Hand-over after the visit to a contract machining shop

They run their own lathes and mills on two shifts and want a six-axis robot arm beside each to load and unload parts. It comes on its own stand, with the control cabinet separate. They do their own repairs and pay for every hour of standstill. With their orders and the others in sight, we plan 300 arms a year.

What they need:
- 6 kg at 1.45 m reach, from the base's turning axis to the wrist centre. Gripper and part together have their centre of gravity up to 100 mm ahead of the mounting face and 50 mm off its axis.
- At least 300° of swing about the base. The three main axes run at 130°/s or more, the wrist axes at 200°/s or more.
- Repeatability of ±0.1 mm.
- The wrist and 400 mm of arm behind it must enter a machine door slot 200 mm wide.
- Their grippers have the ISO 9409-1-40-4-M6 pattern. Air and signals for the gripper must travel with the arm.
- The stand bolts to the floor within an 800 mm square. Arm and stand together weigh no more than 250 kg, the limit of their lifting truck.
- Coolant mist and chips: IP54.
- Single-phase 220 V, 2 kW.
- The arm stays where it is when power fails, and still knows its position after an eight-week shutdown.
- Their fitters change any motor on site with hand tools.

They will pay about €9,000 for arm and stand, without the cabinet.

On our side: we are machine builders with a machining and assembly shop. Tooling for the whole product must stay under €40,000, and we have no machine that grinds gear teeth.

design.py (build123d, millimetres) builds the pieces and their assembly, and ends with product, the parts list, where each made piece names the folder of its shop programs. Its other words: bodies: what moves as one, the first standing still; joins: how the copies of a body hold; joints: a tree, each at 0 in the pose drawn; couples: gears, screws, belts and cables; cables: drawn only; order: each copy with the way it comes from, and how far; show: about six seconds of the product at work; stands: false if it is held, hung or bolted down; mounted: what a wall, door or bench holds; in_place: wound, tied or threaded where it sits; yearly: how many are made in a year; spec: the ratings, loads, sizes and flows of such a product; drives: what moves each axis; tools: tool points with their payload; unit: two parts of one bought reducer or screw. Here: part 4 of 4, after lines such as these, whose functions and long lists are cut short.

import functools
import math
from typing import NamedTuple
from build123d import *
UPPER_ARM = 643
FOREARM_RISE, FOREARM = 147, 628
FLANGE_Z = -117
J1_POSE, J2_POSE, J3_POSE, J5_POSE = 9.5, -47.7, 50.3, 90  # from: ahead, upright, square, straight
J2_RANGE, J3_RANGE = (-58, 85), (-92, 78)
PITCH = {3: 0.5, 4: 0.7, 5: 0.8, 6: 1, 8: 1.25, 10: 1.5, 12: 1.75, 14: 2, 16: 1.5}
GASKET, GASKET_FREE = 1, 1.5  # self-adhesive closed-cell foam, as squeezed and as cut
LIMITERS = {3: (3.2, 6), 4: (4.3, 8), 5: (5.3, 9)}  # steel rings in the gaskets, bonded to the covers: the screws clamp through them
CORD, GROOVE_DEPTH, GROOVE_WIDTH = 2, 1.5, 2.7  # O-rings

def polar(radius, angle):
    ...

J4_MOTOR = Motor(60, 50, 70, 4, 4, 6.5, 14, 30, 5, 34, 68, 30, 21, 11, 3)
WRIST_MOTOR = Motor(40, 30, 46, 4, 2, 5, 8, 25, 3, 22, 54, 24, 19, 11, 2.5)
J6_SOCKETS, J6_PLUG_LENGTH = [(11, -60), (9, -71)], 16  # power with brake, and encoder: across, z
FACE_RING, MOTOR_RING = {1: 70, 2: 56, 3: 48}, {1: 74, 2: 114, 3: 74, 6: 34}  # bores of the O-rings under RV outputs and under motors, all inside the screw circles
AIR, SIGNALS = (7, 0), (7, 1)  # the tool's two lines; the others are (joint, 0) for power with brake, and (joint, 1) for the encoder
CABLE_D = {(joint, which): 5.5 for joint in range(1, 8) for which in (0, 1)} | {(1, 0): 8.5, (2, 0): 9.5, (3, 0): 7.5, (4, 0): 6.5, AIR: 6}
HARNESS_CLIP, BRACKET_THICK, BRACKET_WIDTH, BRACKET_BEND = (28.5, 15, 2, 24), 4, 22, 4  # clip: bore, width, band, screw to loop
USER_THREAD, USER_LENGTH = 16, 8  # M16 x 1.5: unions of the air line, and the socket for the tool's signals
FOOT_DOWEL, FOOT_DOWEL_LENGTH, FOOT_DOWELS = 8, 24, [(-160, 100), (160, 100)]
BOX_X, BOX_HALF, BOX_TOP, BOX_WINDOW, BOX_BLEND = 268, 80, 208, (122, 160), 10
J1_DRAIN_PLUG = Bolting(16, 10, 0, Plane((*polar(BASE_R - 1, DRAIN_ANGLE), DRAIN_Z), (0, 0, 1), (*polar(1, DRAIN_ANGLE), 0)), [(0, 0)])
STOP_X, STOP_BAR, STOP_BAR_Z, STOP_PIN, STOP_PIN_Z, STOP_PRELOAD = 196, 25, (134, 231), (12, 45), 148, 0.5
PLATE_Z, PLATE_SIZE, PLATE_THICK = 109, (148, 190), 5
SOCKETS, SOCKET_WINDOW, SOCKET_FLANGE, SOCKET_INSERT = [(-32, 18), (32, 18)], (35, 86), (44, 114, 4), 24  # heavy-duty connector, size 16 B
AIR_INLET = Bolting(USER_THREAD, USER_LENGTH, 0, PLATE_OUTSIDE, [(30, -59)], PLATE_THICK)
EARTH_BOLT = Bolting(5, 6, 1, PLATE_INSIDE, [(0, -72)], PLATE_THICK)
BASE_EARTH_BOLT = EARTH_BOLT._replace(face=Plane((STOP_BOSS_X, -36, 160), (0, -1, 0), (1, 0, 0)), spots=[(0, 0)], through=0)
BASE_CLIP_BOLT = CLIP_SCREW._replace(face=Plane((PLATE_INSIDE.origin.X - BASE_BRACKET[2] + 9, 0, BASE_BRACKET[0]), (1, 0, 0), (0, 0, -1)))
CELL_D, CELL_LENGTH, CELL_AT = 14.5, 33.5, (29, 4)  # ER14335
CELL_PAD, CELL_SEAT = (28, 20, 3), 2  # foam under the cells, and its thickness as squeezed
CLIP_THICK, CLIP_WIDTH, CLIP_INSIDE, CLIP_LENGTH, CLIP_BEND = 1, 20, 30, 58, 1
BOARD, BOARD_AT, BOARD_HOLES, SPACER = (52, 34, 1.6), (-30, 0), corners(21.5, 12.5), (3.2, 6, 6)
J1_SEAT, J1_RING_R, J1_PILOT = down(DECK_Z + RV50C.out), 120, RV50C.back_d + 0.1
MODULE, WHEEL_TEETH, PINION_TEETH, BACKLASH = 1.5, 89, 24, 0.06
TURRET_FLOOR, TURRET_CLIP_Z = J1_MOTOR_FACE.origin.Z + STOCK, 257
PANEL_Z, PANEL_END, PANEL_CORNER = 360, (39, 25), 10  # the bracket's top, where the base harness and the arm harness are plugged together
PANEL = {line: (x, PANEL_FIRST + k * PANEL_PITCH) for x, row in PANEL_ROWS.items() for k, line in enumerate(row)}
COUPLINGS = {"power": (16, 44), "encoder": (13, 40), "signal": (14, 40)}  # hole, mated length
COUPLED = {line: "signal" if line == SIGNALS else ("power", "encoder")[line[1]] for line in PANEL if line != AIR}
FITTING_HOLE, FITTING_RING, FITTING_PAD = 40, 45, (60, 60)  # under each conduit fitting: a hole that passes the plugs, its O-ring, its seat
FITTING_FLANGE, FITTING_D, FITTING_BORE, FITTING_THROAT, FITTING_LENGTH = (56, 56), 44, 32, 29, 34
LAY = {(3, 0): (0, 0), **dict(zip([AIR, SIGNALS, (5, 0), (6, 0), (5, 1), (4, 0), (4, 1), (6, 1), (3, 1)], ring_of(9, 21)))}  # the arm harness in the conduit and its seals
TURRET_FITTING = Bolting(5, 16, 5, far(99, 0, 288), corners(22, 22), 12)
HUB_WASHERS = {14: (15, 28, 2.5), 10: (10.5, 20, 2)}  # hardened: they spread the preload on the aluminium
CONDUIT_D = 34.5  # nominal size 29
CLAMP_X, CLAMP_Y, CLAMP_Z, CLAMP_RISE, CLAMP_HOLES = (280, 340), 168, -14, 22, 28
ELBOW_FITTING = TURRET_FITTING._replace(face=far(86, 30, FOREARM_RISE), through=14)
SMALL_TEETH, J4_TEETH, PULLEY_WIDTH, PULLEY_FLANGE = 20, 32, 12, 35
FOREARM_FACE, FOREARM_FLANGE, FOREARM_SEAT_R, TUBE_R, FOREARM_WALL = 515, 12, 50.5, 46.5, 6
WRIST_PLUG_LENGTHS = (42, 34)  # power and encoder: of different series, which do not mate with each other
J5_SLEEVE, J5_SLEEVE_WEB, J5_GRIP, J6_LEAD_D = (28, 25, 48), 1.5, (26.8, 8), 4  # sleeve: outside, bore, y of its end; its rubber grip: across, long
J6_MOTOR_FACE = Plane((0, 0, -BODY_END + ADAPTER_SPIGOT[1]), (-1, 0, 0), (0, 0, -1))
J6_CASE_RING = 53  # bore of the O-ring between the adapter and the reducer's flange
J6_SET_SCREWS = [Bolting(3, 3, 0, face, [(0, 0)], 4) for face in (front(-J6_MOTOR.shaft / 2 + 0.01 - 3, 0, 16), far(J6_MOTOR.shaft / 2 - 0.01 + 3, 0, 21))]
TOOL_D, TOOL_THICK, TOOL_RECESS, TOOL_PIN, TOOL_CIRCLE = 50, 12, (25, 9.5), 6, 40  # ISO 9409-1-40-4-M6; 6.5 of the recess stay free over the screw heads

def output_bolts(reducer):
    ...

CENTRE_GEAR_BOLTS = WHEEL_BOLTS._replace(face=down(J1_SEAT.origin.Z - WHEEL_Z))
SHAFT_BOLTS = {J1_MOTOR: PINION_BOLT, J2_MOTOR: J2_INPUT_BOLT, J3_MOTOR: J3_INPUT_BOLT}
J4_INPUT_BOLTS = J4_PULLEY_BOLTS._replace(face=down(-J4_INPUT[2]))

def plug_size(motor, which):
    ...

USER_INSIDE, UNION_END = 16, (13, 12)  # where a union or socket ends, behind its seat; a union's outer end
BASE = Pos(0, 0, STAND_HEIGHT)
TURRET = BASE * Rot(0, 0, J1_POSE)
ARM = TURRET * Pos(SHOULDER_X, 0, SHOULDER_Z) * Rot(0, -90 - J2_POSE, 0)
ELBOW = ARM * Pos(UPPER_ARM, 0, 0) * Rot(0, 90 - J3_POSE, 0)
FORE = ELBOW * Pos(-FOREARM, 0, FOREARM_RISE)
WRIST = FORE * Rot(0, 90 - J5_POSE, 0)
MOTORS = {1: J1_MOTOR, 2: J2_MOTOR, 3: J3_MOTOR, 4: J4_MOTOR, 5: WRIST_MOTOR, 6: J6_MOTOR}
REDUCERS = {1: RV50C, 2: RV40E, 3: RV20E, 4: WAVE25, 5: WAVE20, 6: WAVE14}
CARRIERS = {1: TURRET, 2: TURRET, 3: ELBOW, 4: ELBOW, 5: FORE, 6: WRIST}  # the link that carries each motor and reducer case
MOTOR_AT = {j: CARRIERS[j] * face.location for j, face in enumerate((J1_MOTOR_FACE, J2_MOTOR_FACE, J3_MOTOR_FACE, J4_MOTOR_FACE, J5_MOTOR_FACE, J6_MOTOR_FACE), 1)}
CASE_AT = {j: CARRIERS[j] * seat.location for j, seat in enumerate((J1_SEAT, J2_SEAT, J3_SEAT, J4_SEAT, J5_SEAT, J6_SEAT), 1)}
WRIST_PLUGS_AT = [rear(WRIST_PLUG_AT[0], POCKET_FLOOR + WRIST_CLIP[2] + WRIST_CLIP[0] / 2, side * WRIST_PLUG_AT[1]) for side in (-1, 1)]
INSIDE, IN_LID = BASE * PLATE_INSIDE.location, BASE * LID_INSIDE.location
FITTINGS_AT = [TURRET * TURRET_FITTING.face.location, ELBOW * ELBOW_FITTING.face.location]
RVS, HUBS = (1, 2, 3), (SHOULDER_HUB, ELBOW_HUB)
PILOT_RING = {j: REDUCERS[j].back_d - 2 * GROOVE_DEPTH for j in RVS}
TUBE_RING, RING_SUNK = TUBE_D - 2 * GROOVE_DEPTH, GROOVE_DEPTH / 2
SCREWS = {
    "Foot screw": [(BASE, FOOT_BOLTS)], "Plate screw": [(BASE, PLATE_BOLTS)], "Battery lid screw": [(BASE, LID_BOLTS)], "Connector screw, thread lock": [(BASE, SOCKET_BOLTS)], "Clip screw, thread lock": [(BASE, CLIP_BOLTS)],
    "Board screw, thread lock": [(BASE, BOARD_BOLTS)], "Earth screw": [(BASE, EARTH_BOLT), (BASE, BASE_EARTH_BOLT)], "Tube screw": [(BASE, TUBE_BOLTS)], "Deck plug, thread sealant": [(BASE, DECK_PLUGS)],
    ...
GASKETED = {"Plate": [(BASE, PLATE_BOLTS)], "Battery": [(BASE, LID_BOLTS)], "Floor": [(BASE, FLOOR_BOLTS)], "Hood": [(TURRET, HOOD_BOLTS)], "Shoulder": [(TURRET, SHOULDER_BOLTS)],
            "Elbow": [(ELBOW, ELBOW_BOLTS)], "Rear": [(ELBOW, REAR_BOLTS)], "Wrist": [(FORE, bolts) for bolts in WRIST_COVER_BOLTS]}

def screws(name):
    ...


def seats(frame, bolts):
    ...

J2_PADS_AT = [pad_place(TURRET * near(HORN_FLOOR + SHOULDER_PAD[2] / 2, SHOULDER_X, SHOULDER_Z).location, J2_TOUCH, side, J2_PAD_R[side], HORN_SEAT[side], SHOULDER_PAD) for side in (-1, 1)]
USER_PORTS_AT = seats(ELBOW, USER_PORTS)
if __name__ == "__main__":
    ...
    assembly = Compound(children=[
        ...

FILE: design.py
        *screws("Turret grease plug"),  # Turret grease plug
        *screws("Hood screw"),  # Hood screw
        *screws("J2 case screw"),  # J2 case screw
        *screws("J2 motor screw"),  # J2 motor screw
        *screws("J2 input screw, thread lock"),  # J2 input screw, thread lock
        *screws("Shoulder cover screw"),  # Shoulder cover screw
        *screws("J2 output screw"),  # J2 output screw
        *screws("J3 output screw"),  # J3 output screw
        *screws("Grease drain plug"),  # Grease drain plug
        *screws("Hub cap screw"),  # Hub cap screw
        *screws("Clamp screw"),  # Clamp screw
        *screws("J3 case screw"),  # J3 case screw
        *screws("J3 motor screw"),  # J3 motor screw
        *screws("J3 input screw, thread lock"),  # J3 input screw, thread lock
        *screws("Elbow grease plug"),  # Elbow grease plug
        *screws("Elbow cover screw"),  # Elbow cover screw
        *screws("Rear cover screw, thread lock"),  # Rear cover screw, thread lock
        *screws("J4 case screw"),  # J4 case screw
        *screws("J4 plate screw"),  # J4 plate screw
        *screws("J4 pulley screw, thread lock"),  # J4 pulley screw, thread lock
        *screws("Belt motor screw"),  # Belt motor screw
        *screws("J4 output screw"),  # J4 output screw
        *screws("Forearm screw"),  # Forearm screw
        *screws("J5 case screw, thread lock"),  # J5 case screw, thread lock
        *screws("J5 plate screw"),  # J5 plate screw
        *screws("Trunnion screw"),  # Trunnion screw
        *screws("Wrist cover screw"),  # Wrist cover screw
        *screws("J5 output screw"),  # J5 output screw
        *screws("J6 case screw"),  # J6 case screw
        *screws("J6 motor screw, thread sealant"),  # J6 motor screw, thread sealant
        *screws("J6 output screw, thread lock"),  # J6 output screw, thread lock
        *screws("J6 set screw, thread lock"),  # J6 set screw, thread lock
    ])


# ==== Cables
FRAMES = {"base": BASE, "turret": TURRET, "upper arm": ARM, "elbow": ELBOW, "forearm": FORE, "wrist": WRIST}
X, Y, Z = Vector(1, 0, 0), Vector(0, 1, 0), Vector(0, 0, 1)
PACK = {(1, 0): (5.9, 8), (1, 1): (6.9, -1.7), (2, 0): (-3.2, 8.9), (2, 1): (9.2, -6.8), (3, 0): (-10.3, -1.8), (3, 1): (-3.4, -10.9), (4, 0): (1.9, -5.1), (4, 1): (2.2, -11.2),
        (5, 0): (-10, 5.6), (5, 1): (-8.1, -8), (6, 0): (1, 0.9), (6, 1): (-4.1, -4.1), AIR: (10.9, 2.6), SIGNALS: (-4.5, 1.4)}  # side by side they fill the harness clips


def point(frame, at):
    return [round(v, 2) for v in (frame * Pos(at)).position]


def heading(frame, way):
    return [round(v, 5) for v in (frame * Pos(Vector(way).normalized())).position - frame.position]


def way(link, at, towards):
    return [link, point(FRAMES[link], at), heading(FRAMES[link], towards)]


def alongside(spine, place, across):
    """A cable's points beside the bundle's middle; across: the way of the place's first size, at the start."""
    u, last, points = Vector(across), Vector(spine[0][2]), []
    for link, at, towards in spine:
        turn = last.cross(Vector(towards))
        if turn.length > 1e-4:
            u = u.rotate(Axis((0, 0, 0), turn), last.get_angle(Vector(towards)))
        last = Vector(towards)
        points.append([link, [round(c, 2) for c in Vector(at) + u * place[0] + last.cross(u) * place[1]], towards])
    return points


def backwards(points):
    return [[link, at, [-c for c in towards]] for link, at, towards in reversed(points)]


def plug_of(joint, which, side):
    """Where a cable enters a motor's plug, in the world's frame: from the motor's "+x", "-x", "+y" or "+z"."""
    motor, face = MOTORS[joint], MOTOR_AT[joint]
    out = {"+x": X, "-x": -X, "+y": Y, "+z": Z}[side]
    reach = plug_size(motor, which)[("x", "y", "z").index(side[1])] / 2 - (side == "+y")
    link = next(name for name, frame in FRAMES.items() if frame is CARRIERS[joint])
    return [link, point(face, Vector(motor.plugs[which]) + out * reach), heading(face, -out)]


def port_of(link, seat, towards):
    return [link, point(seat, (0, 0, -USER_INSIDE)), heading(seat, towards)]


# From the turret's clip down the J1 tube, and round a slack loop under the deck to the clip in the base: 0.75 m for the twist of J1.
BASE_CLIP = BASE_CLIP_BOLT.face.from_local_coords((0, HARNESS_CLIP[3], HARNESS_CLIP[0] / 2 + HARNESS_CLIP[2]))
J1_LOOP = [*[way("turret", (0, 0, TURRET_CLIP_Z + side * HARNESS_CLIP[1] / 2), -Z) for side in (1, -1)], way("base", (0, 0, 84), -Z), way("base", (-52, 0, 32), -X), way("base", (-106, -54, 30), -Y),
           way("base", (-46, -114, 30), X), way("base", (54, -72, 44), (1, 0.75, 0.25)), *[way("base", BASE_CLIP + X * side * HARNESS_CLIP[1] / 2, X) for side in (-1, 1)]]
TURRET_OUTLET, ELBOW_INLET = TURRET_FITTING.face.origin, ELBOW_FITTING.face.origin
CONDUIT = [*[way("turret", TURRET_OUTLET + Y * at, Y) for at in (14, FITTING_LENGTH)], way("turret", (-45, 250, 256), (-1, 0.77, -0.41)), way("turret", (-181, 270, 276), (-1, -0.36, 0.84)),
           way("upper arm", (-9, 221, 22), (1, 0.14, 0.19)), *[way("upper arm", (x, CLAMP_Y + CLAMP_RISE, CLAMP_Z), X) for x in CLAMP_X],
           way("upper arm", (UPPER_ARM - 25, 236, -25), (1, 0.17, 0.03)), way("elbow", (41, 228, 56), (0, -0.18, 1)), *[way("elbow", ELBOW_INLET + Y * at, -Y) for at in (FITTING_LENGTH, 14)]]
TRUNK_Y, TRUNK_BEND = 62, 33  # the arm harness comes down beside the panel, and turns into its fitting
TRUNK = [way("turret", (0, TRUNK_Y, PANEL_Z + 20), -Z), way("turret", (0, TRUNK_Y, TURRET_OUTLET.Z + TRUNK_BEND), -Z), way("turret", (0, TRUNK_Y + TRUNK_BEND, TURRET_OUTLET.Z), Y),
         *CONDUIT, way("elbow", ELBOW_INLET - Y * ELBOW_FITTING.through, -Y)]
COIL_Y, COIL_R, COIL_TURN, COIL_BEND = (63.5, 68), 35.5, (560, 740), (15, 13)  # the J6 leads: level, outer radius and degrees of each coil; radii of the two bends into it


def from_connector(line):
    """From a pin of its connector towards the clip; the encoder cables cross under the bracket, and the hose comes from its union."""
    if line == AIR:
        return [port_of("base", seats(BASE, AIR_INLET)[0], -Z)]
    row, column = divmod(line[0] - 1, 2)
    y, z = SOCKETS[line[1]][0] + (8 if column else -8), PLATE_Z - 18 + (6 if line[1] else 10) * row
    pin = way("base", (BOX_X + GASKET - SOCKET_INSERT, y, z), -X)
    return [pin, way("base", (202, y - 5, z - 36), (-1, -0.6, -0.4))] if line[1] else [pin]


def at_panel(line, side):
    """The lower (-1) or the upper (1) end of a line's coupling or union."""
    reach = COUPLINGS[COUPLED[line]][1] / 2 if line in COUPLED else UNION_END[1] if side > 0 else USER_INSIDE
    return way("turret", (*PANEL[line], PANEL_Z + side * reach), Z)


def j4_bore(joint, which):
    y, z = (7, 1.3)[joint - 5], (-2.9, 2.9)[which]
    return [way("elbow", (-10, y, FOREARM_RISE + z), -X), way("forearm", (FOREARM_FACE - 10, y, z), -X), way("forearm", (270, y, z), -X)]


def jacketed(line, through, d=None):
    return {"d": d or CABLE_D[line], "finish": "blue PUR" if line == AIR else "grey PUR" if line == SIGNALS else "green PUR" if line[1] else "orange PUR", "through": through}


def base_cable(line):
    """From the connector plate through J1, to a motor on the turret or to the panel."""
    to_motor = {
        (1, 0): [way("turret", (28, 30, 318), (0.6, 0.55, 1)), plug_of(1, 0, "+x")],
        (1, 1): [way("turret", (24, 36, 340), (0.45, 0.15, 1)), plug_of(1, 1, "+x")],
        (2, 0): [way("turret", (-54, -6, 308), (-1, -0.3, 0.1)), way("turret", (-135, -42, 322), (-0.7, -0.45, 0.55)), plug_of(2, 0, "+z")],
        (2, 1): [way("turret", (-42, -14, 294), (-1, -0.6, 0)), way("turret", (-120, -95, 312), (-0.6, -0.7, 0.2)), plug_of(2, 1, "+y")],
    }
    loop = backwards(alongside(J1_LOOP, (PACK[line][0], -PACK[line][1]), heading(TURRET, X)))
    return jacketed(line, from_connector(line) + loop + (to_motor.get(line) or [at_panel(line, -1)]))


def arm_cable(line):
    """From the panel through the conduit, to a motor, a wrist plug or a user's port."""
    beyond = {
        (3, 0): [way("elbow", (40, 24, 116), (0.1, -0.6, -0.8)), way("elbow", (36, -8, 82), (-0.3, -0.85, -0.45)), plug_of(3, 0, "+z")],
        (3, 1): [way("elbow", (50, 24, 112), (0.1, -0.6, -0.8)), way("elbow", (48, -10, 76), (-0.1, -0.8, -0.6)), way("elbow", (46, -58, 42), (0, -1, -0.35)),
                 way("elbow", (44, -96, 35), -Y), plug_of(3, 1, "-x")],
        (4, 0): [plug_of(4, 0, "+y")], (4, 1): [plug_of(4, 1, "+y")],
        **{(5, k): [*j4_bore(5, k), plug_of(5, k, "+y")] for k in (0, 1)},
        **{(6, k): [*j4_bore(6, k), way("forearm", (168, 30, 2 * plug.origin.Z), (-1, 1.1, 0)), way("forearm", plug.offset(WRIST_PLUG_LENGTHS[k]).origin, -X)] for k, plug in enumerate(WRIST_PLUGS_AT)},
        **{user: [port_of("elbow", seat, Z)] for user, seat in zip((AIR, SIGNALS), USER_PORTS_AT)},
    }
    return jacketed(line, [at_panel(line, 1)] + alongside(TRUNK, LAY[line], heading(TURRET, X)) + beyond[line])


def j6_lead(which):
    """From its plug on the motor through the grip, and in a loose coil under the far cover to its wrist plug: 0.43 and 0.55 m take up J5's 122 degrees either way."""
    (rise, curl), y, z = COIL_BEND, COIL_Y[which], J6_MOTOR_FACE.origin.Z - J6_SOCKETS[which][1]
    start, inner = 90 + 180 * which, math.hypot(rise, curl) + curl - abs(z)
    out = start - math.degrees(math.atan2(curl, rise))
    level = lambda r, angle: Vector(polar(r, angle)[0], 0, polar(r, angle)[1])
    held = [way("wrist", (0, at, z), Y) for at in (J5_SLEEVE[2] - J5_GRIP[1], y - rise)] + [way("wrist", level(rise, out) + (0, y, z), level(1, out))]
    turns = [(inner + (COIL_R - inner) * k / 8, start + COIL_TURN[which] * k / 8) for k in range(9)]
    coil = [way("forearm", level(r, angle) + Y * y, level(1, angle + 90)) for r, angle in turns]
    return jacketed((6, which), held + coil + [way("forearm", WRIST_PLUGS_AT[which].origin, X)], J6_LEAD_D)


def inside(frame, at, towards):
    return ["base", point(frame, at), heading(frame, towards)]


BOARD_TOP = SPACER[2] + BOARD[2]
BOARD_PLUGS = {"J1": (14, 0), "J2": (4, 0), "J3": (-14, 0)}  # cell 1, cell 2, encoders
CELL_TOPS = [(CELL_AT[0] + side * (CLIP_INSIDE - CELL_D) / 2, CELL_AT[1] - CELL_LENGTH / 2) for side in (-1, 1)]


def board_plug(name, towards):
    return inside(IN_LID, (BOARD_AT[0] + BOARD_PLUGS[name][0], BOARD_AT[1] + BOARD_PLUGS[name][1], BOARD_TOP), towards)


# The lid's lead and the base's earth lead each lie in a service loop of a quarter of a metre, along the far and the near wall of the box.
BOX_LEADS = [
    *[{"d": 2, "finish": "red PVC", "through": [inside(IN_LID, (u, v, CELL_SEAT + CELL_D / 2), -Y), inside(IN_LID, (u, v - 8, 17), Z), inside(IN_LID, (u - 18, v - 3, 26 + 3 * k), (-1, 0.6, 0)), board_plug(f"J{k + 1}", -Z)]}
      for k, (u, v) in enumerate(CELL_TOPS)],
    {"d": 2.5, "finish": "black PVC", "through": [board_plug("J3", Z), way("base", (200, 60, 46), (-1, 0, -0.4)), way("base", (150, 58, 36), -X), way("base", (126, 58, 60), Z), way("base", (150, 58, 84), X),
                                                  inside(INSIDE, (SOCKETS[1][0] + 14, 21, SOCKET_INSERT), -Z)]},
    {"d": 3, "finish": "yellow PVC", "through": [inside(INSIDE, (0, EARTH_BOLT.spots[0][1] + 14, EARTH_BOLT.grip), (0, 1, 1)), inside(INSIDE, (0, -42, 26), (-0.1, 0.3, 1)),
                                                 inside(INSIDE, (-14, -34, 42), (-1, 0.4, 0)), inside(INSIDE, (SOCKETS[0][0] + 2, -30, SOCKET_INSERT), -Z)]},
    {"d": 3, "finish": "yellow PVC", "through": [["base", point(seats(BASE, BASE_EARTH_BOLT)[0], (0, 14, BASE_EARTH_BOLT.grip)), heading(BASE, (0.6, -0.4, -1))],
                                                 way("base", (236, -62, 96), -Z), way("base", (236, -62, 56), -Z), way("base", (208, -62, 28), -X), way("base", (180, -60, 56), Z),
                                                 way("base", (208, -52, 106), (1, 0.15, 0.8)), inside(INSIDE, (SOCKETS[0][0] - 12, -14, SOCKET_INSERT), -Z)]},
]


# ==== Lists for the product
def copies(name, count=None):
    count = count or sum(len(bolts.spots) for _, bolts in SCREWS[name])
    return [f"{name}-{k + 1}" for k in range(count)]


def rings(cover):
    return copies(f"{cover} limiter", sum(len(bolts.spots) for _, bolts in GASKETED[cover]))


def rings_of(cover, k):
    count = len(GASKETED[cover][0][1].spots)
    return rings(cover)[count * (k - 1):count * k]


def one(*names):
    return [f"{name}-1" for name in names]


def motor_case(joint):
    return one(f"J{joint} motor stator", f"J{joint} brake", f"J{joint} encoder")


def put(names, frame, towards, travel):
    return {"put": names, "from": heading(frame, towards), "travel": travel}


def carry(names, frame, *moves):
    """From their place outward, in several moves."""
    return {"put": names, "path": [[round(Vector(move).length * c, 3) for c in heading(frame, move)] for move in moves]}


def screw_in(name, only=None, travel=0):
    """A step for each set of these screws, or for the set that is named by its number."""
    steps, names = [], copies(name)
    for k, (frame, bolts) in enumerate(SCREWS[name]):
        mine, names = names[:len(bolts.spots)], names[len(bolts.spots):]
        if only in (None, k):
            steps.append(put(mine, frame, bolts.face.z_dir, travel or bolts.length + 2))
    return steps


def with_washers(name):
    return copies(name) + copies(f"{name} washer", len(copies(name)))


def plug_in(name):
    """Each set of grease plugs, after its washers."""
    return [step for plugs in screw_in(name) for step in ({**plugs, "put": [copy.replace("-", " washer-") for copy in plugs["put"]]}, plugs)]


def shut(cover, lid, frame, towards, travel, steps=(), k=1):
    """The gasket and its limiters are stuck to the cover on the bench, and go on with it."""
    name = f"{cover.lower()} cover {k}"
    return [{"group": name, "steps": [{"put": [lid]}, *[put(names, frame, -towards, 10) for names in ([f"{cover} gasket-{k}"], rings_of(cover, k))], *steps]}, put([f"@{name}"], frame, towards, travel)]


def fit_conduit(k):
    """The fitting, with its seal and its O-ring, is on the harness already."""
    steps = [{"put": [f"Conduit fitting-{k}"]}, put([f"Cable seal-{k}"], FITTINGS_AT[k - 1], Z, 40), put([f"Fitting O-ring-{k}"], FITTINGS_AT[k - 1], -Z, 10)]
    return [{"group": f"conduit end {k}", "steps": steps}, put([f"@conduit end {k}"], FITTINGS_AT[k - 1], Z, 15), *screw_in("Fitting screw, thread sealant", k - 1)]


def motor_group(joint, *more):
    return {"group": f"J{joint} motor", "steps": [{"put": motor_case(joint) + one(f"J{joint} motor rotor")}, *more]}


def motor_ring(joint):
    return put(one(f"J{joint} motor O-ring"), MOTOR_AT[joint], -Z, 120)


def belt_motor_group(joint, plate, pulley):
    return motor_group(joint, put(one(plate), MOTOR_AT[joint], Z, 35), *screw_in("Belt motor screw", joint - 4),
                       put(one(pulley), MOTOR_AT[joint], Z, 30), put([f"Pulley set screw, thread lock-{joint - 3}"], MOTOR_AT[joint], -X, 16))


def reducer_of(joint):
    return one(*(f"J{joint} reducer {part}" for part in ("case", "output", "input")))


def reducer_group(joint, *more):
    seal = [put(one(f"J{joint} case O-ring"), CASE_AT[joint], -Z, 70)] if joint in RVS else []
    return {"group": f"J{joint} reducer", "steps": [{"put": reducer_of(joint)}, *seal, *more]}


def rv_joint(joint):
    return [reducer_group(joint), put([f"@J{joint} reducer"], CASE_AT[joint], Z, 110), *screw_in(f"J{joint} case screw"),
            motor_ring(joint), motor_group(joint), put([f"@J{joint} motor"], MOTOR_AT[joint], -Z, 190), *screw_in(f"J{joint} motor screw"), *screw_in(f"J{joint} input screw, thread lock")]


def hinge(name, on, moves, frame, axis, span=None):
    return {"name": name, "type": "hinge", "on": on, "moves": moves, "at": point(frame, (0, 0, 0)), "axis": heading(frame, axis), **({"range": span} if span else {})}


def made(material, finish, *names):
    return {name: {"folder": name.lower().replace(" ", "_"), "material": material, "finish": finish} for name in names}


def bought(name, finish, material, grams, **more):
    return {"bought": name, "finish": finish, "material": material, "grams": grams, **more}


def threaded(size, pitch, length):
    return [{"male": True, "d": size, "pitch": pitch, "from": [0, 0, 0], "to": [0, 0, -length]}]


def bought_pulley(motor, kind, grams):
    return bought(f"toothed pulley 20-5M-09 {kind}, bore {motor.shaft} with keyway", "aluminium", "aluminium", grams,
                  threads=[{"male": False, "d": 4, "pitch": PITCH[4], "from": [-13, 0, PULLEY_WIDTH / 2], "to": [-motor.shaft / 2, 0, PULLEY_WIDTH / 2]}])


LIDS = {"Plate": one("Connector plate"), "Floor": one("Base floor"), "Hood": one("Motor hood"), "Shoulder": one("Shoulder cover"), "Elbow": one("Elbow cover"), "Rear": one("Rear cover"),
        "Battery": one("Battery lid"), "Wrist": copies("Wrist cover", 2)}
WRIST_PLUGS, PANEL_SOCKETS = one("Wrist encoder plug", "Wrist power plug"), copies("Power coupling", 4) + copies("Encoder coupling", 4) + one("Signal coupling")
BLUE, GREY, BLACK = "#16309a paint", "#6b6c6e paint", "blackened steel"
MOTOR_NAMES = {1: ("1 kW 3.18 N m, 80 frame", 3.2, 3900), 2: ("1.5 kW 4.78 N m, 130 frame", 10, 8000), 3: ("750 W 2.39 N m, 80 frame", 3.2, 3200),
               4: ("400 W 1.27 N m, 60 frame", 1.5, 1600), 5: ("100 W 0.32 N m, 40 frame", 0.32, 660), 6: ("100 W 0.32 N m, 40 frame", 0.32, 660)}  # brake N m, grams
REDUCER_NAMES = {1: ("hollow cycloidal reducer RV-50C 32.54:1 with centre gear and angular-contact main bearings", 8000, 5900, 700),
                 2: ("cycloidal reducer RV-40E 121:1 with input gear and angular-contact main bearings", 5500, 3800, 550),
                 3: ("cycloidal reducer RV-20E 121:1 with input gear and angular-contact main bearings", 2800, 1900, 270),
                 4: ("hollow strain wave reducer size 25 50:1 with crossed-roller bearing", 820, 400, 220),
                 5: ("flat strain wave reducer size 20 80:1 with crossed-roller bearing", 360, 230, 60),
                 6: ("strain wave reducer size 14 50:1 with crossed-roller bearing", 360, 105, 55)}  # grams of case, output, input


def drive_pieces(joint):
    rating, brake, grams = MOTOR_NAMES[joint]
    servo = f"AC servo motor 220 V 3000 rpm {rating}, with shaft seal, 24 V brake {brake} N m and 17-bit multi-turn absolute encoder" + ", two snap-in sockets" * (joint == 6)
    unit, case, output, inner = REDUCER_NAMES[joint]
    end = SHAFT_BOLTS.get(MOTORS[joint])
    tapped = {1: [CENTRE_GEAR_BOLTS], 4: [J4_INPUT_BOLTS], 6: [screw._replace(face=screw.face.offset(1)) for screw in J6_SET_SCREWS]}.get(joint, [])
    pieces = {"motor stator": bought(servo, "black paint", "steel", round(0.56 * grams)), "motor rotor": bought(servo, "steel", "steel", round(0.24 * grams), threads=end.threads if end else []),
              "brake": bought(servo, "dark grey paint", "steel", round(0.16 * grams)), "encoder": bought(servo, "black plastic", "PA6-GF30", round(0.04 * grams)),
              "reducer case": bought(unit, BLUE if joint == 6 else BLACK, "steel", case), "reducer output": bought(unit, "steel", "steel", output, threads=output_bolts(REDUCERS[joint]).threads),
              "reducer input": bought(unit, "steel", "steel", inner, threads=[thread for bolts in tapped for thread in bolts.threads])}
    if joint in RVS:
        pieces |= {f"{where} O-ring": {"bought": f"ORING {sizes[joint]:g}x{CORD}", "material": "rubber NBR"} for where, sizes in (("case", PILOT_RING), ("output", FACE_RING), ("motor", MOTOR_RING))}
    return {f"J{joint} {name}": piece for name, piece in pieces.items()}


product = {
    "name": "Six-axis industrial robot arm, 6 kg, 1.45 m reach, on its stand",
    "yearly": 300,
    "pieces": {
        **made("mild steel S235", GREY, "Stand top", "Stand leg", "Stand rail", "Foot pad"),
        **made("cast iron", BLUE, "Base"),
        **made("ductile iron", BLUE, "Turret"),
        **made("aluminium A356", BLUE, "Upper arm", "Motor hood", "Shoulder cover", "Elbow housing", "Elbow cover", "Forearm", "Wrist cover", "Wrist body"),  # the foundry treats these to T6
        **made("aluminium 6061-T6", BLUE, "Rear cover", "J4 output flange", "J6 adapter"),
        **made("aluminium 6061-T6", "anodised aluminium", "J4 pulley", "J5 cable sleeve"),
        **made("aluminium 5052-H32", BLUE, "Shoulder hub cap", "Elbow hub cap", "Battery lid"),
        **made("mild steel S235", BLUE, "Connector plate"),
        **made("steel DC01", BLUE, "Base floor"),
        **made("brass C260", "brass", "Battery clip"),
        **made("foam", "black rubber", "Plate gasket", "Battery gasket", "Floor gasket", "Hood gasket", "Shoulder gasket", "Elbow gasket", "Rear gasket", "Wrist gasket"),
        **made("steel C45", BLACK, "Cable tube", "Motor plate", "Trunnion", "Tool flange", "J4 cable sleeve"),
        **made("case-hardening steel 16MnCr5", "steel", "J1 wheel", "J1 pinion"),  # the flanks stay as hobbed and hardened, where a gear shop would grind them
        **made("FR4", "green", "Battery board"),
        **made("steel C45", BLACK, "J4 motor plate", "Stop bar", "Stop block", "Stop shoe"),
        **made("mild steel S235", "zinc steel", "Base bracket", "Turret bracket"),
        **made("TPU", "black rubber", "Stop pad", "Shoulder stop pad", "Elbow stop pad"),
        **made("acetal (POM)", "black plastic", "Tube liner", "Trunnion liner"),
        **{name: piece for joint in MOTORS for name, piece in drive_pieces(joint).items()},
        **{f"J1 bearing {ring} ring": bought("ball bearing 6812, 60 x 78 x 10", "steel", "steel", 50) for ring in ("inner", "outer")},
        **{f"J5 bearing {ring} ring": bought("ball bearing 6808-2RS, 40 x 52 x 7", "steel", "steel", 16) for ring in ("inner", "outer")},
        "J1 lip seal": bought("radial shaft seal 48 x 62 x 8", "black rubber", "rubber NBR", 14),
        **{f"{name} O-ring": {"bought": f"ORING {ring:g}x{CORD}", "material": "rubber NBR"}
           for name, ring in (("Tube", TUBE_RING), ("Fitting", FITTING_RING), ("J6 motor", MOTOR_RING[6]), ("J6 case", J6_CASE_RING))},
        "J4 motor pulley": bought_pulley(J4_MOTOR, "with flanges and hub", 24), "Small pulley": bought_pulley(WRIST_MOTOR, "with flanges and hub", 24), "J5 pulley": bought_pulley(WRIST_MOTOR, "without flanges", 18),
        "Pulley set screw, thread lock": {"bought": "ISO4026 M4x6"},
        "J4 belt": bought("toothed belt 220-5M-09, 5 mm pitch", "black rubber", "rubber CR", 8),
        "J5 belt": bought("toothed belt 350-5M-09, 5 mm pitch", "black rubber", "rubber CR", 13),
        "Foot dowel": {"bought": f"ISO2338 {FOOT_DOWEL}x{FOOT_DOWEL_LENGTH}"}, "Stop pin": {"bought": "ISO2338 {}x{}".format(*STOP_PIN)},
        "J1 drain plug, thread sealant": bought("taper screw plug DIN 906 M16 x 1.5", BLACK, "steel", 12, threads=threaded(J1_DRAIN_PLUG.size, PITCH[J1_DRAIN_PLUG.size], J1_DRAIN_PLUG.length)),
        "Air union": bought("push-in bulkhead union M16 x 1.5 for 6 mm hose, 10 bar, with face seal", "nickel", "brass", 26, threads=threaded(USER_THREAD, PITCH[USER_THREAD], USER_LENGTH)),
        "Signal socket": bought("panel socket M12, 8 poles, 30 V 2 A, IP67, mounting thread M16 x 1.5", "nickel", "brass", 24, threads=threaded(USER_THREAD, PITCH[USER_THREAD], USER_LENGTH)),
        "Wrist power plug": bought("keyed in-line power plug and socket, 5 poles and leading earth, 250 V 4 A, crimped, sockets on the supply side", "black plastic", "PA6-GF30", 6),
        "Wrist encoder plug": bought("keyed in-line signal plug and socket, 8 poles, screened, 30 V 1.5 A, crimped, pins on the supply side", "grey plastic", "PA6-GF30", 5),
        "J6 power plug": bought("snap-in motor plug with pull loop, 5 poles and leading earth, 250 V 4 A", "black plastic", "PA6-GF30", 3),
        "J6 encoder plug": bought("snap-in encoder plug with pull loop, 8 poles, screened, 30 V 1.5 A", "grey plastic", "PA6-GF30", 2),
        "J5 cable grip": bought("slit sealing insert for a bore of 25, 2 x 4, grips the leads", "black rubber", "rubber NBR", 4.5),
        "Power coupling": bought("snap-in panel socket with latched plug, 5 poles and leading earth, 250 V 10 A, crimped, with a key that is set for its joint", "black plastic", "PA6-GF30", 13),
        "Encoder coupling": bought("snap-in panel socket with latched plug, 7 poles, screened, 30 V 2 A, crimped, with a key that is set for its joint", "grey plastic", "PA6-GF30", 8),
        "Signal coupling": bought("snap-in panel socket with latched plug, 8 poles, 30 V 2 A, crimped", "grey plastic", "PA6-GF30", 9),
        "Pinion washer": bought("shaft end washer 5.5 x 26 x 2.5", BLACK, "steel", 10),
        **{f"J{j} output washer": bought("hardened washer {} x {} x {}, 300 HV".format(*HUB_WASHERS[size]), BLACK, "steel", grams) for j, size, grams in ((2, 14, 8.6), (3, 10, 3.6))},
        **{f"{cover} limiter": bought("spacer ring {} x {} x {}".format(*LIMITERS[bolts.size], GASKET), "steel", "stainless steel 304", {3: 0.16, 4: 0.28, 5: 0.33}[bolts.size])
           for cover, ((_, bolts), *_) in GASKETED.items()},
        "Foot washer": {"bought": "ISO7089 M12", "finish": BLACK},
        **{f"{name} washer": bought("sealing ring DIN 7603 A 8 x 14 x 1", "copper", "copper", 0.9) for name in ("Turret grease plug", "Grease drain plug", "Elbow grease plug")},
        "Power connector": bought("heavy-duty connector size 16 B, 40 poles and earth, 500 V 16 A, keyed, in a bulkhead housing with two levers", "grey paint", "aluminium", 260),
        "Encoder connector": bought("heavy-duty connector size 16 B, 72 poles, keyed, in a bulkhead housing with two levers", "grey paint", "aluminium", 260),
        "Connector gasket": bought("flange gasket of the size 16 B bulkhead housing", "black rubber", "rubber NBR", 1.2),
        "Backup cell": bought("primary cell ER14335 3.6 V 1.6 Ah with leads and keyed plug", "#1d6fc0 plastic", "steel", 13),
        "Board spacer": bought("spacer 3.2 x 6 x 6", "white plastic", "PA6", 0.2),
        "Earth terminal": bought("ring terminal M5, 2.5 mm2", "tin", "copper", 1),
        "Conduit fitting": bought("straight flange fitting for corrugated conduit of nominal size 29, four holes on 44 x 44", "black paint", "aluminium", 72),
        "Cable seal": bought("slit sealing insert for a bore of 32, 7 x 5.5, 1 x 6, 1 x 6.5 and 1 x 7.5, grips the cables", "black rubber", "rubber NBR", 7),
        "Harness clip": bought("rubber-lined P-clip DIN 3016, 28 x 15", "black rubber", "steel", 17),
        "Wrist cable clip": bought("rubber-lined P-clip DIN 3016, 11 x 10", "black rubber", "steel", 4),
        "Cell pad": bought("self-adhesive foam pad 28 x 20 x 3", "black rubber", "foam", 0.3),
        "Conduit clamp": bought("hinged conduit holder, nominal size 29", "black plastic", "PA6", 13),
        **{name: {"bought": f"ISO{4762 if bolts.grip else 4026} M{bolts.size}x{bolts.length}", "finish": BLACK} for name, ((_, bolts), *_) in SCREWS.items()},
    },
    "bodies": {
        "base": one("Base"),
        "turret": [*copies("Shoulder stop pad", 2), "Stop shoe-1", "Harness clip-2", "Harness screw-2", *one("Turret bracket"), *copies("Turret bracket screw, thread lock"),
                   *PANEL_SOCKETS, "Air union-3", "Fitting O-ring-1", *copies("Fitting screw, thread sealant")[:4],
                   *one("Turret", "Motor hood", "Hood gasket", "Shoulder cover", "Shoulder gasket", "Cable seal", "J1 reducer case", "J2 reducer case", "J1 bearing outer ring", "J1 lip seal", "Conduit fitting",
                        "J1 case O-ring", "J2 case O-ring", "J1 motor O-ring", "J2 motor O-ring"), *motor_case(1), *motor_case(2), *rings("Hood"), *rings("Shoulder"), *with_washers("Turret grease plug"),
                   *[copy for name in ("J1 case screw", "J1 motor screw", "Hood screw", "J2 case screw", "J2 motor screw", "Shoulder cover screw") for copy in copies(name)]],
        "J1 centre gear": one("J1 reducer input", "J1 wheel", "J1 bearing inner ring") + copies("Wheel screw, thread lock"),
        "J1 rotor": one("J1 motor rotor", "J1 pinion", "Pinion washer", "Pinion screw, thread lock"),
        "J2 rotor": one("J2 motor rotor", "J2 reducer input", "J2 input screw, thread lock"),
        "upper arm": [*one("Upper arm", "Shoulder hub cap", "Elbow hub cap", "J2 reducer output", "J3 reducer output", "J2 output O-ring", "J3 output O-ring"), *copies("Conduit clamp", 2),
                      *one("Stop block"), *copies("Elbow stop pad", 2), *copies("Stop block screw, thread lock"), *copies("J2 output washer", 6), *copies("J3 output washer", 6),
                      *with_washers("Grease drain plug"), *[copy for name in ("J2 output screw", "J3 output screw", "Hub cap screw", "Clamp screw") for copy in copies(name)]],

        "elbow": [*one("Elbow housing", "Elbow cover", "Elbow gasket", "Rear cover", "Rear gasket", "J3 reducer case", "J4 reducer case", "J3 case O-ring", "J3 motor O-ring", "J4 motor plate", "J4 belt"),
                  "Conduit fitting-2", "Cable seal-2", "Fitting O-ring-2", *copies("Fitting screw, thread sealant")[4:], "Air union-2", "Signal socket-1",
                  *rings("Elbow"), *rings("Rear"), *motor_case(3), *motor_case(4), *copies("Belt motor screw")[:J4_MOTOR.screws],
                  *with_washers("Elbow grease plug"), *[copy for name in ("J3 case screw", "J3 motor screw", "Elbow cover screw", "Rear cover screw, thread lock", "J4 case screw", "J4 plate screw") for copy in copies(name)]],
        "J3 rotor": one("J3 motor rotor", "J3 reducer input", "J3 input screw, thread lock"),
        "J4 rotor": one("J4 motor rotor", "J4 motor pulley", "Pulley set screw, thread lock"),
        "J4 wave generator": one("J4 reducer input", "J4 pulley") + copies("J4 pulley screw, thread lock"),
        "forearm": [*one("Forearm", "J4 reducer output", "J4 output flange", "J4 cable sleeve", "J5 reducer case", "Trunnion", "Trunnion liner", "J5 bearing inner ring", "J5 belt", "Motor plate"),
                    *motor_case(5), *copies("Belt motor screw")[J4_MOTOR.screws:], *rings("Wrist"), *copies("Wrist clip screw, thread lock"),
                    *one("Wrist power plug", "Wrist encoder plug"), *[copy for name in ("Wrist gasket", "Wrist cover", "Wrist cable clip") for copy in copies(name, 2)],
                    *[copy for name in ("J4 output screw", "Forearm screw", "J5 case screw, thread lock", "J5 plate screw", "Trunnion screw", "Wrist cover screw") for copy in copies(name)]],
        "J5 rotor": ["J5 motor rotor-1", "Small pulley-1", "Pulley set screw, thread lock-2"],
        "J5 wave generator": ["J5 reducer input-1", "J5 pulley-1", "Pulley set screw, thread lock-3"],
        "wrist": [*one("Wrist body", "J5 reducer output", "J5 bearing outer ring", "J6 adapter", "J6 reducer case", "J6 motor O-ring", "J6 case O-ring"), *motor_case(6),
                  *one("J5 cable sleeve", "J5 cable grip", "J6 power plug", "J6 encoder plug"),
                  *[copy for name in ("J5 output screw", "J6 case screw", "J6 motor screw, thread sealant") for copy in copies(name)]],
        "J6 rotor": one("J6 motor rotor", "J6 reducer input") + copies("J6 set screw, thread lock"),
        "flange": one("Tool flange", "J6 reducer output") + copies("J6 output screw, thread lock"),
    },
    "joins": [
        *[[f"Stand leg-{k}", other, "weld"] for k, pad in zip((1, 2, 3, 4), (3, 4, 1, 2)) for other in (f"Foot pad-{pad}", f"Stand rail-{k}", f"Stand rail-{k % 4 + 1}")],  # MAG fillets
        *[[rail, "Stand top-1", "weld"] for rail in copies("Stand rail", 4)],
        ["J1 lip seal-1", "Turret-1", "press"], ["J1 bearing inner ring-1", "J1 reducer input-1", "press"],
        ["J5 bearing outer ring-1", "Wrist body-1", "press"], ["J4 cable sleeve-1", "J4 output flange-1", "glue"],  # the sleeve: with retaining compound
        *[[f"Cable seal-{k}", f"Conduit fitting-{k}", "press"] for k in (1, 2)], ["Cell pad-1", "Battery lid-1", "glue"],
        *[[pin, "Stand top-1", "press"] for pin in copies("Foot dowel", 2)], ["Stop pin-1", "Base-1", "press"],
        *[[pad, f"{seat}-1", "glue"] for name, seat in (("Stop pad", "Base"), ("Shoulder stop pad", "Turret"), ("Elbow stop pad", "Stop block")) for pad in copies(name, 2)],  # on bare, milled or sawn seats
        ["Stop shoe-1", "Shoulder stop pad-1", "glue"],
        *[[liner, "Cable tube-1", join] for liner in copies("Tube liner", 2) for join in ("press", "snap")], ["Trunnion liner-1", "Trunnion-1", "press"],
        *[[plug, f"Wrist cable clip-{k}", "clamp"] for k, plug in enumerate(WRIST_PLUGS, 1)],
        ["J5 cable sleeve-1", "Wrist body-1", "glue"], ["J5 cable grip-1", "J5 cable sleeve-1", "press"],  # the sleeve: with retaining compound
        *[[plug, "J6 brake-1", "snap"] for plug in one("J6 power plug", "J6 encoder plug")], *[[socket, "Turret bracket-1", "snap"] for socket in PANEL_SOCKETS],
        *[[stuck, lid, "glue"] for cover, lids in LIDS.items() for k, lid in enumerate(lids, 1) for stuck in (f"{cover} gasket-{k}", *rings_of(cover, k))],
    ],
    # The ranges of J1 to J6 are the controller's; it also keeps the wrist off the turret and the stand. The pads stop J1 to J3 a few degrees further on.
    "joints": [
        hinge("J1", "base", "turret", TURRET * J1_SEAT.location, -Z, [-170 - J1_POSE, 170 - J1_POSE]),
        hinge("J2", "turret", "upper arm", CASE_AT[2], -Z, [end - J2_POSE for end in J2_RANGE]),
        hinge("J3", "upper arm", "elbow", CASE_AT[3], -Z, [end - J3_POSE for end in J3_RANGE]),
        hinge("J4", "elbow", "forearm", CASE_AT[4], Z, [-175, 175]),
        hinge("J5", "forearm", "wrist", FORE, -Y, [-122 - J5_POSE, 122 - J5_POSE]),
        hinge("J6", "wrist", "flange", CASE_AT[6], Z, [-360, 360]),
        hinge("J1 input", "turret", "J1 centre gear", CASE_AT[1], -Z),
        hinge("J1 motor", "turret", "J1 rotor", MOTOR_AT[1], -Z),
        hinge("J2 motor", "turret", "J2 rotor", MOTOR_AT[2], -Z),
        hinge("J3 motor", "elbow", "J3 rotor", MOTOR_AT[3], Z),
        hinge("J4 input", "elbow", "J4 wave generator", CASE_AT[4], Z),
        hinge("J4 motor", "elbow", "J4 rotor", MOTOR_AT[4], Z),
        hinge("J5 input", "forearm", "J5 wave generator", CASE_AT[5], -Z),
        hinge("J5 motor", "forearm", "J5 rotor", MOTOR_AT[5], Z),
        hinge("J6 motor", "wrist", "J6 rotor", MOTOR_AT[6], Z),
    ],
    "couples": [
        *[{"follows": follower, "drive": f"J{j}", "ratio": ratio, "between": one(f"J{j} reducer input", f"J{j} reducer output"), "unit": True}
          for j, follower, ratio in ((1, "J1 input", -32.54), (2, "J2 motor", 121), (3, "J3 motor", 121), (4, "J4 input", -50), (5, "J5 input", -80), (6, "J6 motor", -50))],
        {"follows": "J1 motor", "drive": "J1 input", "ratio": -WHEEL_TEETH / PINION_TEETH, "between": one("J1 pinion", "J1 wheel")},
        {"follows": "J4 motor", "drive": "J4 input", "between": one("J4 motor pulley", "J4 pulley"), "belt": "J4 belt-1"},
        {"follows": "J5 motor", "drive": "J5 input", "between": one("Small pulley", "J5 pulley"), "belt": "J5 belt-1"},
    ],
    "drives": [{"joint": f"J{j}", "by": one(f"J{j} motor stator", f"J{j} motor rotor"), "rated": rated, "peak": peak, "speed": speed, "brake": True}
               for j, rated, peak, speed in ((1, 300, 900, 148), (2, 412, 1029, 148), (3, 167, 412, 148), (4, 28, 85, 222), (5, 18, 54, 222), (6, 5.4, 18, 360))],
    "tools": [{"on": "Tool flange-1", "at": point(WRIST, (0, 0, FLANGE_Z)), "payload_kg": 6}],
    # Supply, all from the controller's cabinet (single-phase 220 V, 2.5 kVA), which also holds the drives and the two-channel stop circuit that cuts them:
    #   motor phases, 220 V, one drive each: J1 5.5 A (16 peak, 1 mm2), J2 8 A (24 peak, 1.5 mm2, two poles a phase), J3 4.5 A (13 peak, 0.75 mm2), J4 2.8 A (8 peak, 0.5 mm2), J5 and J6 1.1 A (0.3 mm2), and earth:
    #     power connector -> each motor's orange cable -> (J3 to J6) its power coupling under the hood -> (J6) the wrist power plug and a lead of its own -> the plug on its brake housing
    #   brakes, 24 V DC, 2.7 A in all, one relay each: two more cores of the same cables
    #   encoders, 5 V DC, 0.15 A each, and RS-485 to each drive: encoder connector -> each motor's green cable -> (J3 to J6) its encoder coupling -> (J6) the wrist encoder plug -> the encoder's plug
    #   backup, 3.6 V, 0.3 mA: two cells -> battery board (diodes, fuse) -> black lead -> encoder connector -> two more cores of the green cables
    #   earth: power connector -> an earth screw each on the connector plate and the base, on seats kept free of paint; -> each motor, and its seat in the link
    #   the tool's 24 V, 1 A, and six signals: encoder connector -> grey cable -> signal coupling -> socket in the elbow housing
    #   the tool's air, 7 bar: union in the connector plate -> blue hose -> union under the hood -> union in the elbow housing
    # The cables that pass a joint are robot cables in PUR, rated for 360 degrees of twist a metre either way. The J6 leads are loose ETFE cores of 1 mm in a braid, plugged at both ends.
    "cables": [*map(base_cable, PACK), *map(arm_cable, LAY), j6_lead(0), j6_lead(1), {"d": CONDUIT_D, "finish": "black plastic", "through": CONDUIT}, *BOX_LEADS],
    # The belts are endless: each goes round its motor's pulley, slides on to the plain one, and is drawn tight by its motor plate. The J2 and J3 input gears, listed with their reducers,
    # go on the motors' shafts first. The faces of the J4 and J5 cases, of the J4 flange, and of the wrist body under the J6 adapter get flange sealant.
    # The base harness comes in through the box with its plate. While the plate stands off, the base's earth lead is fixed in the power connector. The plugs go up the J1 tube one by one,
    # the largest first, and the loop is laid and laced from below before the floor is shut.
    # The arm harness is made up on the bench, in its conduit and fittings, before its plugs are crimped on. They pass the holes under the fittings, and the J4 sleeve, one by one.
    # The J6 leads are laid without twist, and clipped, with J5 at the middle of its range.
    # J1, J2 and J3 are filled by weight, with the outlet open: 840, 580 and 230 g of grease.
    "order": [
        {"put": copies("Foot pad", 4)}, put(copies("Stand leg", 4), BASE, Z, 30), *[put([rail], BASE, Z, 50) for rail in copies("Stand rail", 4)], put(one("Stand top"), BASE, Z, 30),
        put(copies("Foot dowel", 2), BASE, Z, 20),
        {"group": "column", "steps": [
            {"put": one("Turret")}, put(one("J1 lip seal"), BASE, -Z, 80),
            reducer_group(1, put(one("J1 wheel"), BASE, Z, 35), *screw_in("Wheel screw, thread lock"), put(one("J1 bearing inner ring", "J1 bearing outer ring"), BASE, Z, 15)),
            put(["@J1 reducer"], BASE, -Z, 70), *screw_in("J1 case screw"),
            {"group": "base", "steps": [{"put": one("Base")}, *screw_in("Deck plug, thread sealant"), put(one("J1 drain plug, thread sealant"), BASE, J1_DRAIN_PLUG.face.z_dir, 15),
                                        put(one("Stop bar"), BASE, Z, 80), put(one("Stop pin"), BASE, X, 100), put(copies("Stop pad", 2), BASE, Z, 40),
                                        put(["Earth terminal-2"], BASE, X, 60), *screw_in("Earth screw", 1), put(one("J1 output O-ring"), BASE, Z, 100)]},
            put(["@base"], BASE, -Z, 110), *screw_in("J1 output screw"),
            {"group": "cable tube", "steps": [{"put": one("Cable tube")}, put(one("Tube O-ring"), BASE, Z, 150), put(["Tube liner-1"], BASE, -Z, 15), put(["Tube liner-2"], BASE, Z, 15)]},
            put(["@cable tube"], BASE, -Z, 260), *screw_in("Tube screw"),
            *shut("Plate", "Connector plate-1", BASE, X, 145, [
                put(copies("Connector gasket", 2), BASE, X, 10), put(one("Power connector", "Encoder connector", "Air union"), BASE, X, 35), *screw_in("Connector screw, thread lock"),
                put(one("Earth terminal"), BASE, -X, 10), *screw_in("Earth screw", 0),
                {"group": "base clip", "steps": [{"put": one("Base bracket")}, put(one("Harness clip"), BASE, -Z, 10), *screw_in("Harness screw", 0)]},
                put(["@base clip"], BASE, -X, 35), *screw_in("Base bracket screw, thread lock")]),
            *screw_in("Plate screw"),
            {"group": "turret panel", "steps": [{"put": one("Turret bracket")}, put(["Harness clip-2"], TURRET, X, 10), *screw_in("Harness screw", 1),
                                                put(PANEL_SOCKETS, TURRET, -Z, 30), put(["Air union-3"], TURRET, Z, 20)]},
            put(["@turret panel"], TURRET, Z, 110), *screw_in("Turret bracket screw, thread lock"),
            *shut("Floor", "Base floor-1", BASE, -Z, 15), *screw_in("Floor screw")]},
        put(["@column"], BASE, Z, 40), put(copies("Foot washer", 4), BASE, Z, 15), *screw_in("Foot screw"),
        {"group": "shod pad", "steps": [{"put": one("Stop shoe")}, put(one("Shoulder stop pad"), J2_PADS_AT[0], Y, 10)]},
        put(["@shod pad"], TURRET, Y, 45), put(["Shoulder stop pad-2"], TURRET, Y, 45), *plug_in("Turret grease plug"),
        motor_group(1, put(one("J1 pinion"), MOTOR_AT[1], Z, 40), put(one("Pinion washer"), MOTOR_AT[1], Z, 10), *screw_in("Pinion screw, thread lock")),
        motor_ring(1), put(["@J1 motor"], BASE, Z, 150), *screw_in("J1 motor screw"),
        *rv_joint(2), {"group": "upper arm", "steps": [{"put": one("Upper arm")}, put(one("Stop block", "J2 output O-ring", "J3 output O-ring"), ARM, -Y, 20), *screw_in("Stop block screw, thread lock"),
                                                       put(copies("Elbow stop pad", 2), ARM, -Y, 30)]}, put(["@upper arm"], ARM, Y, 45),
        put(copies("J2 output washer", 6), ARM, Y, 70), *screw_in("J2 output screw"),
        {"group": "elbow", "steps": [
            {"put": one("Elbow housing")}, *plug_in("Elbow grease plug"), *rv_joint(3),
            reducer_group(4, put(one("J4 pulley"), ELBOW, X, 15), *screw_in("J4 pulley screw, thread lock")), put(["@J4 reducer"], ELBOW, -X, 85), *screw_in("J4 case screw"),
            belt_motor_group(4, "J4 motor plate", "J4 motor pulley"), carry(["@J4 motor"], ELBOW, (24, 0, 0), (0, 8, 0), (145, 0, 0)),
            *screw_in("J4 plate screw"), {"put": one("J4 belt"), "in_place": "wound"}, put(["Air union-2", "Signal socket-1"], ELBOW, Y, 20)]},
        put(["@elbow"], ARM, -Y, 30), put(copies("J3 output washer", 6), ARM, Y, 70), *screw_in("J3 output screw"),
        {"group": "J4 flange", "steps": [{"put": one("J4 output flange")}, put(one("J4 cable sleeve"), FORE, X, 25)]}, put(["@J4 flange"], FORE, -X, 105), *screw_in("J4 output screw"),
        {"group": "forearm", "steps": [
            {"put": one("Forearm")}, put(one("Wrist body"), FORE, -X, 120), put(reducer_of(5), FORE, -Y, 35), *screw_in("J5 case screw, thread lock"), *screw_in("J5 output screw"),
            motor_group(6, put(one("J6 motor O-ring"), WRIST, -Z, 30), put(one("J6 adapter"), WRIST, -Z, 30), *screw_in("J6 motor screw, thread sealant"),
                        put(one("J6 reducer input"), WRIST, -Z, 25), *screw_in("J6 set screw, thread lock", travel=8)),
            put(["@J6 motor"], WRIST, -Z, 110), put(one("J6 case O-ring"), WRIST, -Z, 30),
            put(reducer_of(6)[:2], WRIST, -Z, 30), *screw_in("J6 case screw"), put(one("Tool flange"), WRIST, -Z, 10), *screw_in("J6 output screw, thread lock"),
            put(one("J6 power plug", "J6 encoder plug"), FORE, Y, 45), put(one("J5 cable sleeve"), FORE, Y, 40), put(one("J5 cable grip"), FORE, Y, 25),
            put(one("J5 bearing inner ring", "J5 bearing outer ring"), FORE, Y, 40), {"group": "trunnion", "steps": [{"put": one("Trunnion")}, put(one("Trunnion liner"), FORE, Y, 35)]},
            put(["@trunnion"], FORE, Y, 40), *screw_in("Trunnion screw"),
            belt_motor_group(5, "Motor plate", "Small pulley"), put(["@J5 motor"], FORE, -Y, 115), *screw_in("J5 plate screw"),
            put(one("J5 pulley"), FORE, -Y, 20), put(["Pulley set screw, thread lock-3"], FORE, -X, 16), {"put": one("J5 belt"), "in_place": "wound"},
            *[step for k, plug in enumerate(WRIST_PLUGS, 1) for step in ({"group": f"wrist plug {k}", "steps": [{"put": [plug]}, put([f"Wrist cable clip-{k}"], FORE, -X, 25)]}, put([f"@wrist plug {k}"], FORE, Y, 20))],
            *screw_in("Wrist clip screw, thread lock")]},
        put(["@forearm"], FORE, -X, 20),
        *[carry(copies("Forearm screw")[half], FORE, X * -26, side * 140) for half, side in ((slice(6), -Z), (slice(6, 12), Z))],
        *fit_conduit(1), *fit_conduit(2), *[put([clamp], ARM, Y, 20) for clamp in copies("Conduit clamp", 2)], *screw_in("Clamp screw"),
        *shut("Battery", "Battery lid-1", BASE, Y, 40, [
            put(copies("Board spacer", 4), IN_LID, Z, 10), put(one("Battery board"), IN_LID, Z, 10), *screw_in("Board screw, thread lock"),
            put(one("Cell pad"), IN_LID, Z, 10), put(copies("Backup cell", 2), IN_LID, Z, 20), put(one("Battery clip"), IN_LID, Z, 20), *screw_in("Clip screw, thread lock")]),
        *screw_in("Battery lid screw"),
        *plug_in("Grease drain plug"), put(one("Shoulder hub cap", "Elbow hub cap"), ARM, Y, 10), *screw_in("Hub cap screw"),
        *shut("Hood", "Motor hood-1", TURRET, Z, 75), *screw_in("Hood screw", travel=180),
        *shut("Shoulder", "Shoulder cover-1", TURRET, -Y, 75), *screw_in("Shoulder cover screw"),
        *shut("Elbow", "Elbow cover-1", ELBOW, -Y, 70), *screw_in("Elbow cover screw"),
        *shut("Rear", "Rear cover-1", ELBOW, X, 15), *screw_in("Rear cover screw, thread lock"),
        *shut("Wrist", "Wrist cover-1", FORE, -Y, 25), *shut("Wrist", "Wrist cover-2", FORE, Y, 25, k=2), *screw_in("Wrist cover screw"),
    ],
    "show": [
        {"move": {"J2": 85, "J3": -55, "J5": -32}, "seconds": 1.2},
        {"move": {"J1": 80, "J2": 45, "J3": -50, "J4": 90, "J5": -40, "J6": 180}, "seconds": 1.4},
        {"move": {"J1": -60, "J2": 65, "J3": -70, "J4": -90, "J5": -130, "J6": -190}, "seconds": 1.9},
        {"move": {"J1": 0, "J2": 0, "J3": 0, "J4": 0, "J5": 0, "J6": 0}, "seconds": 1.5},
    ],
    "stands": False,
    "mounted": copies("Foot pad", 4),  # on the floor's own anchors
    "spec": {"grams": 206000,
             "volts": 220, "watts": 2000, "ip": 54, "mates": [["Tool flange-1", f"PCD {TOOL_CIRCLE}"]]},
}
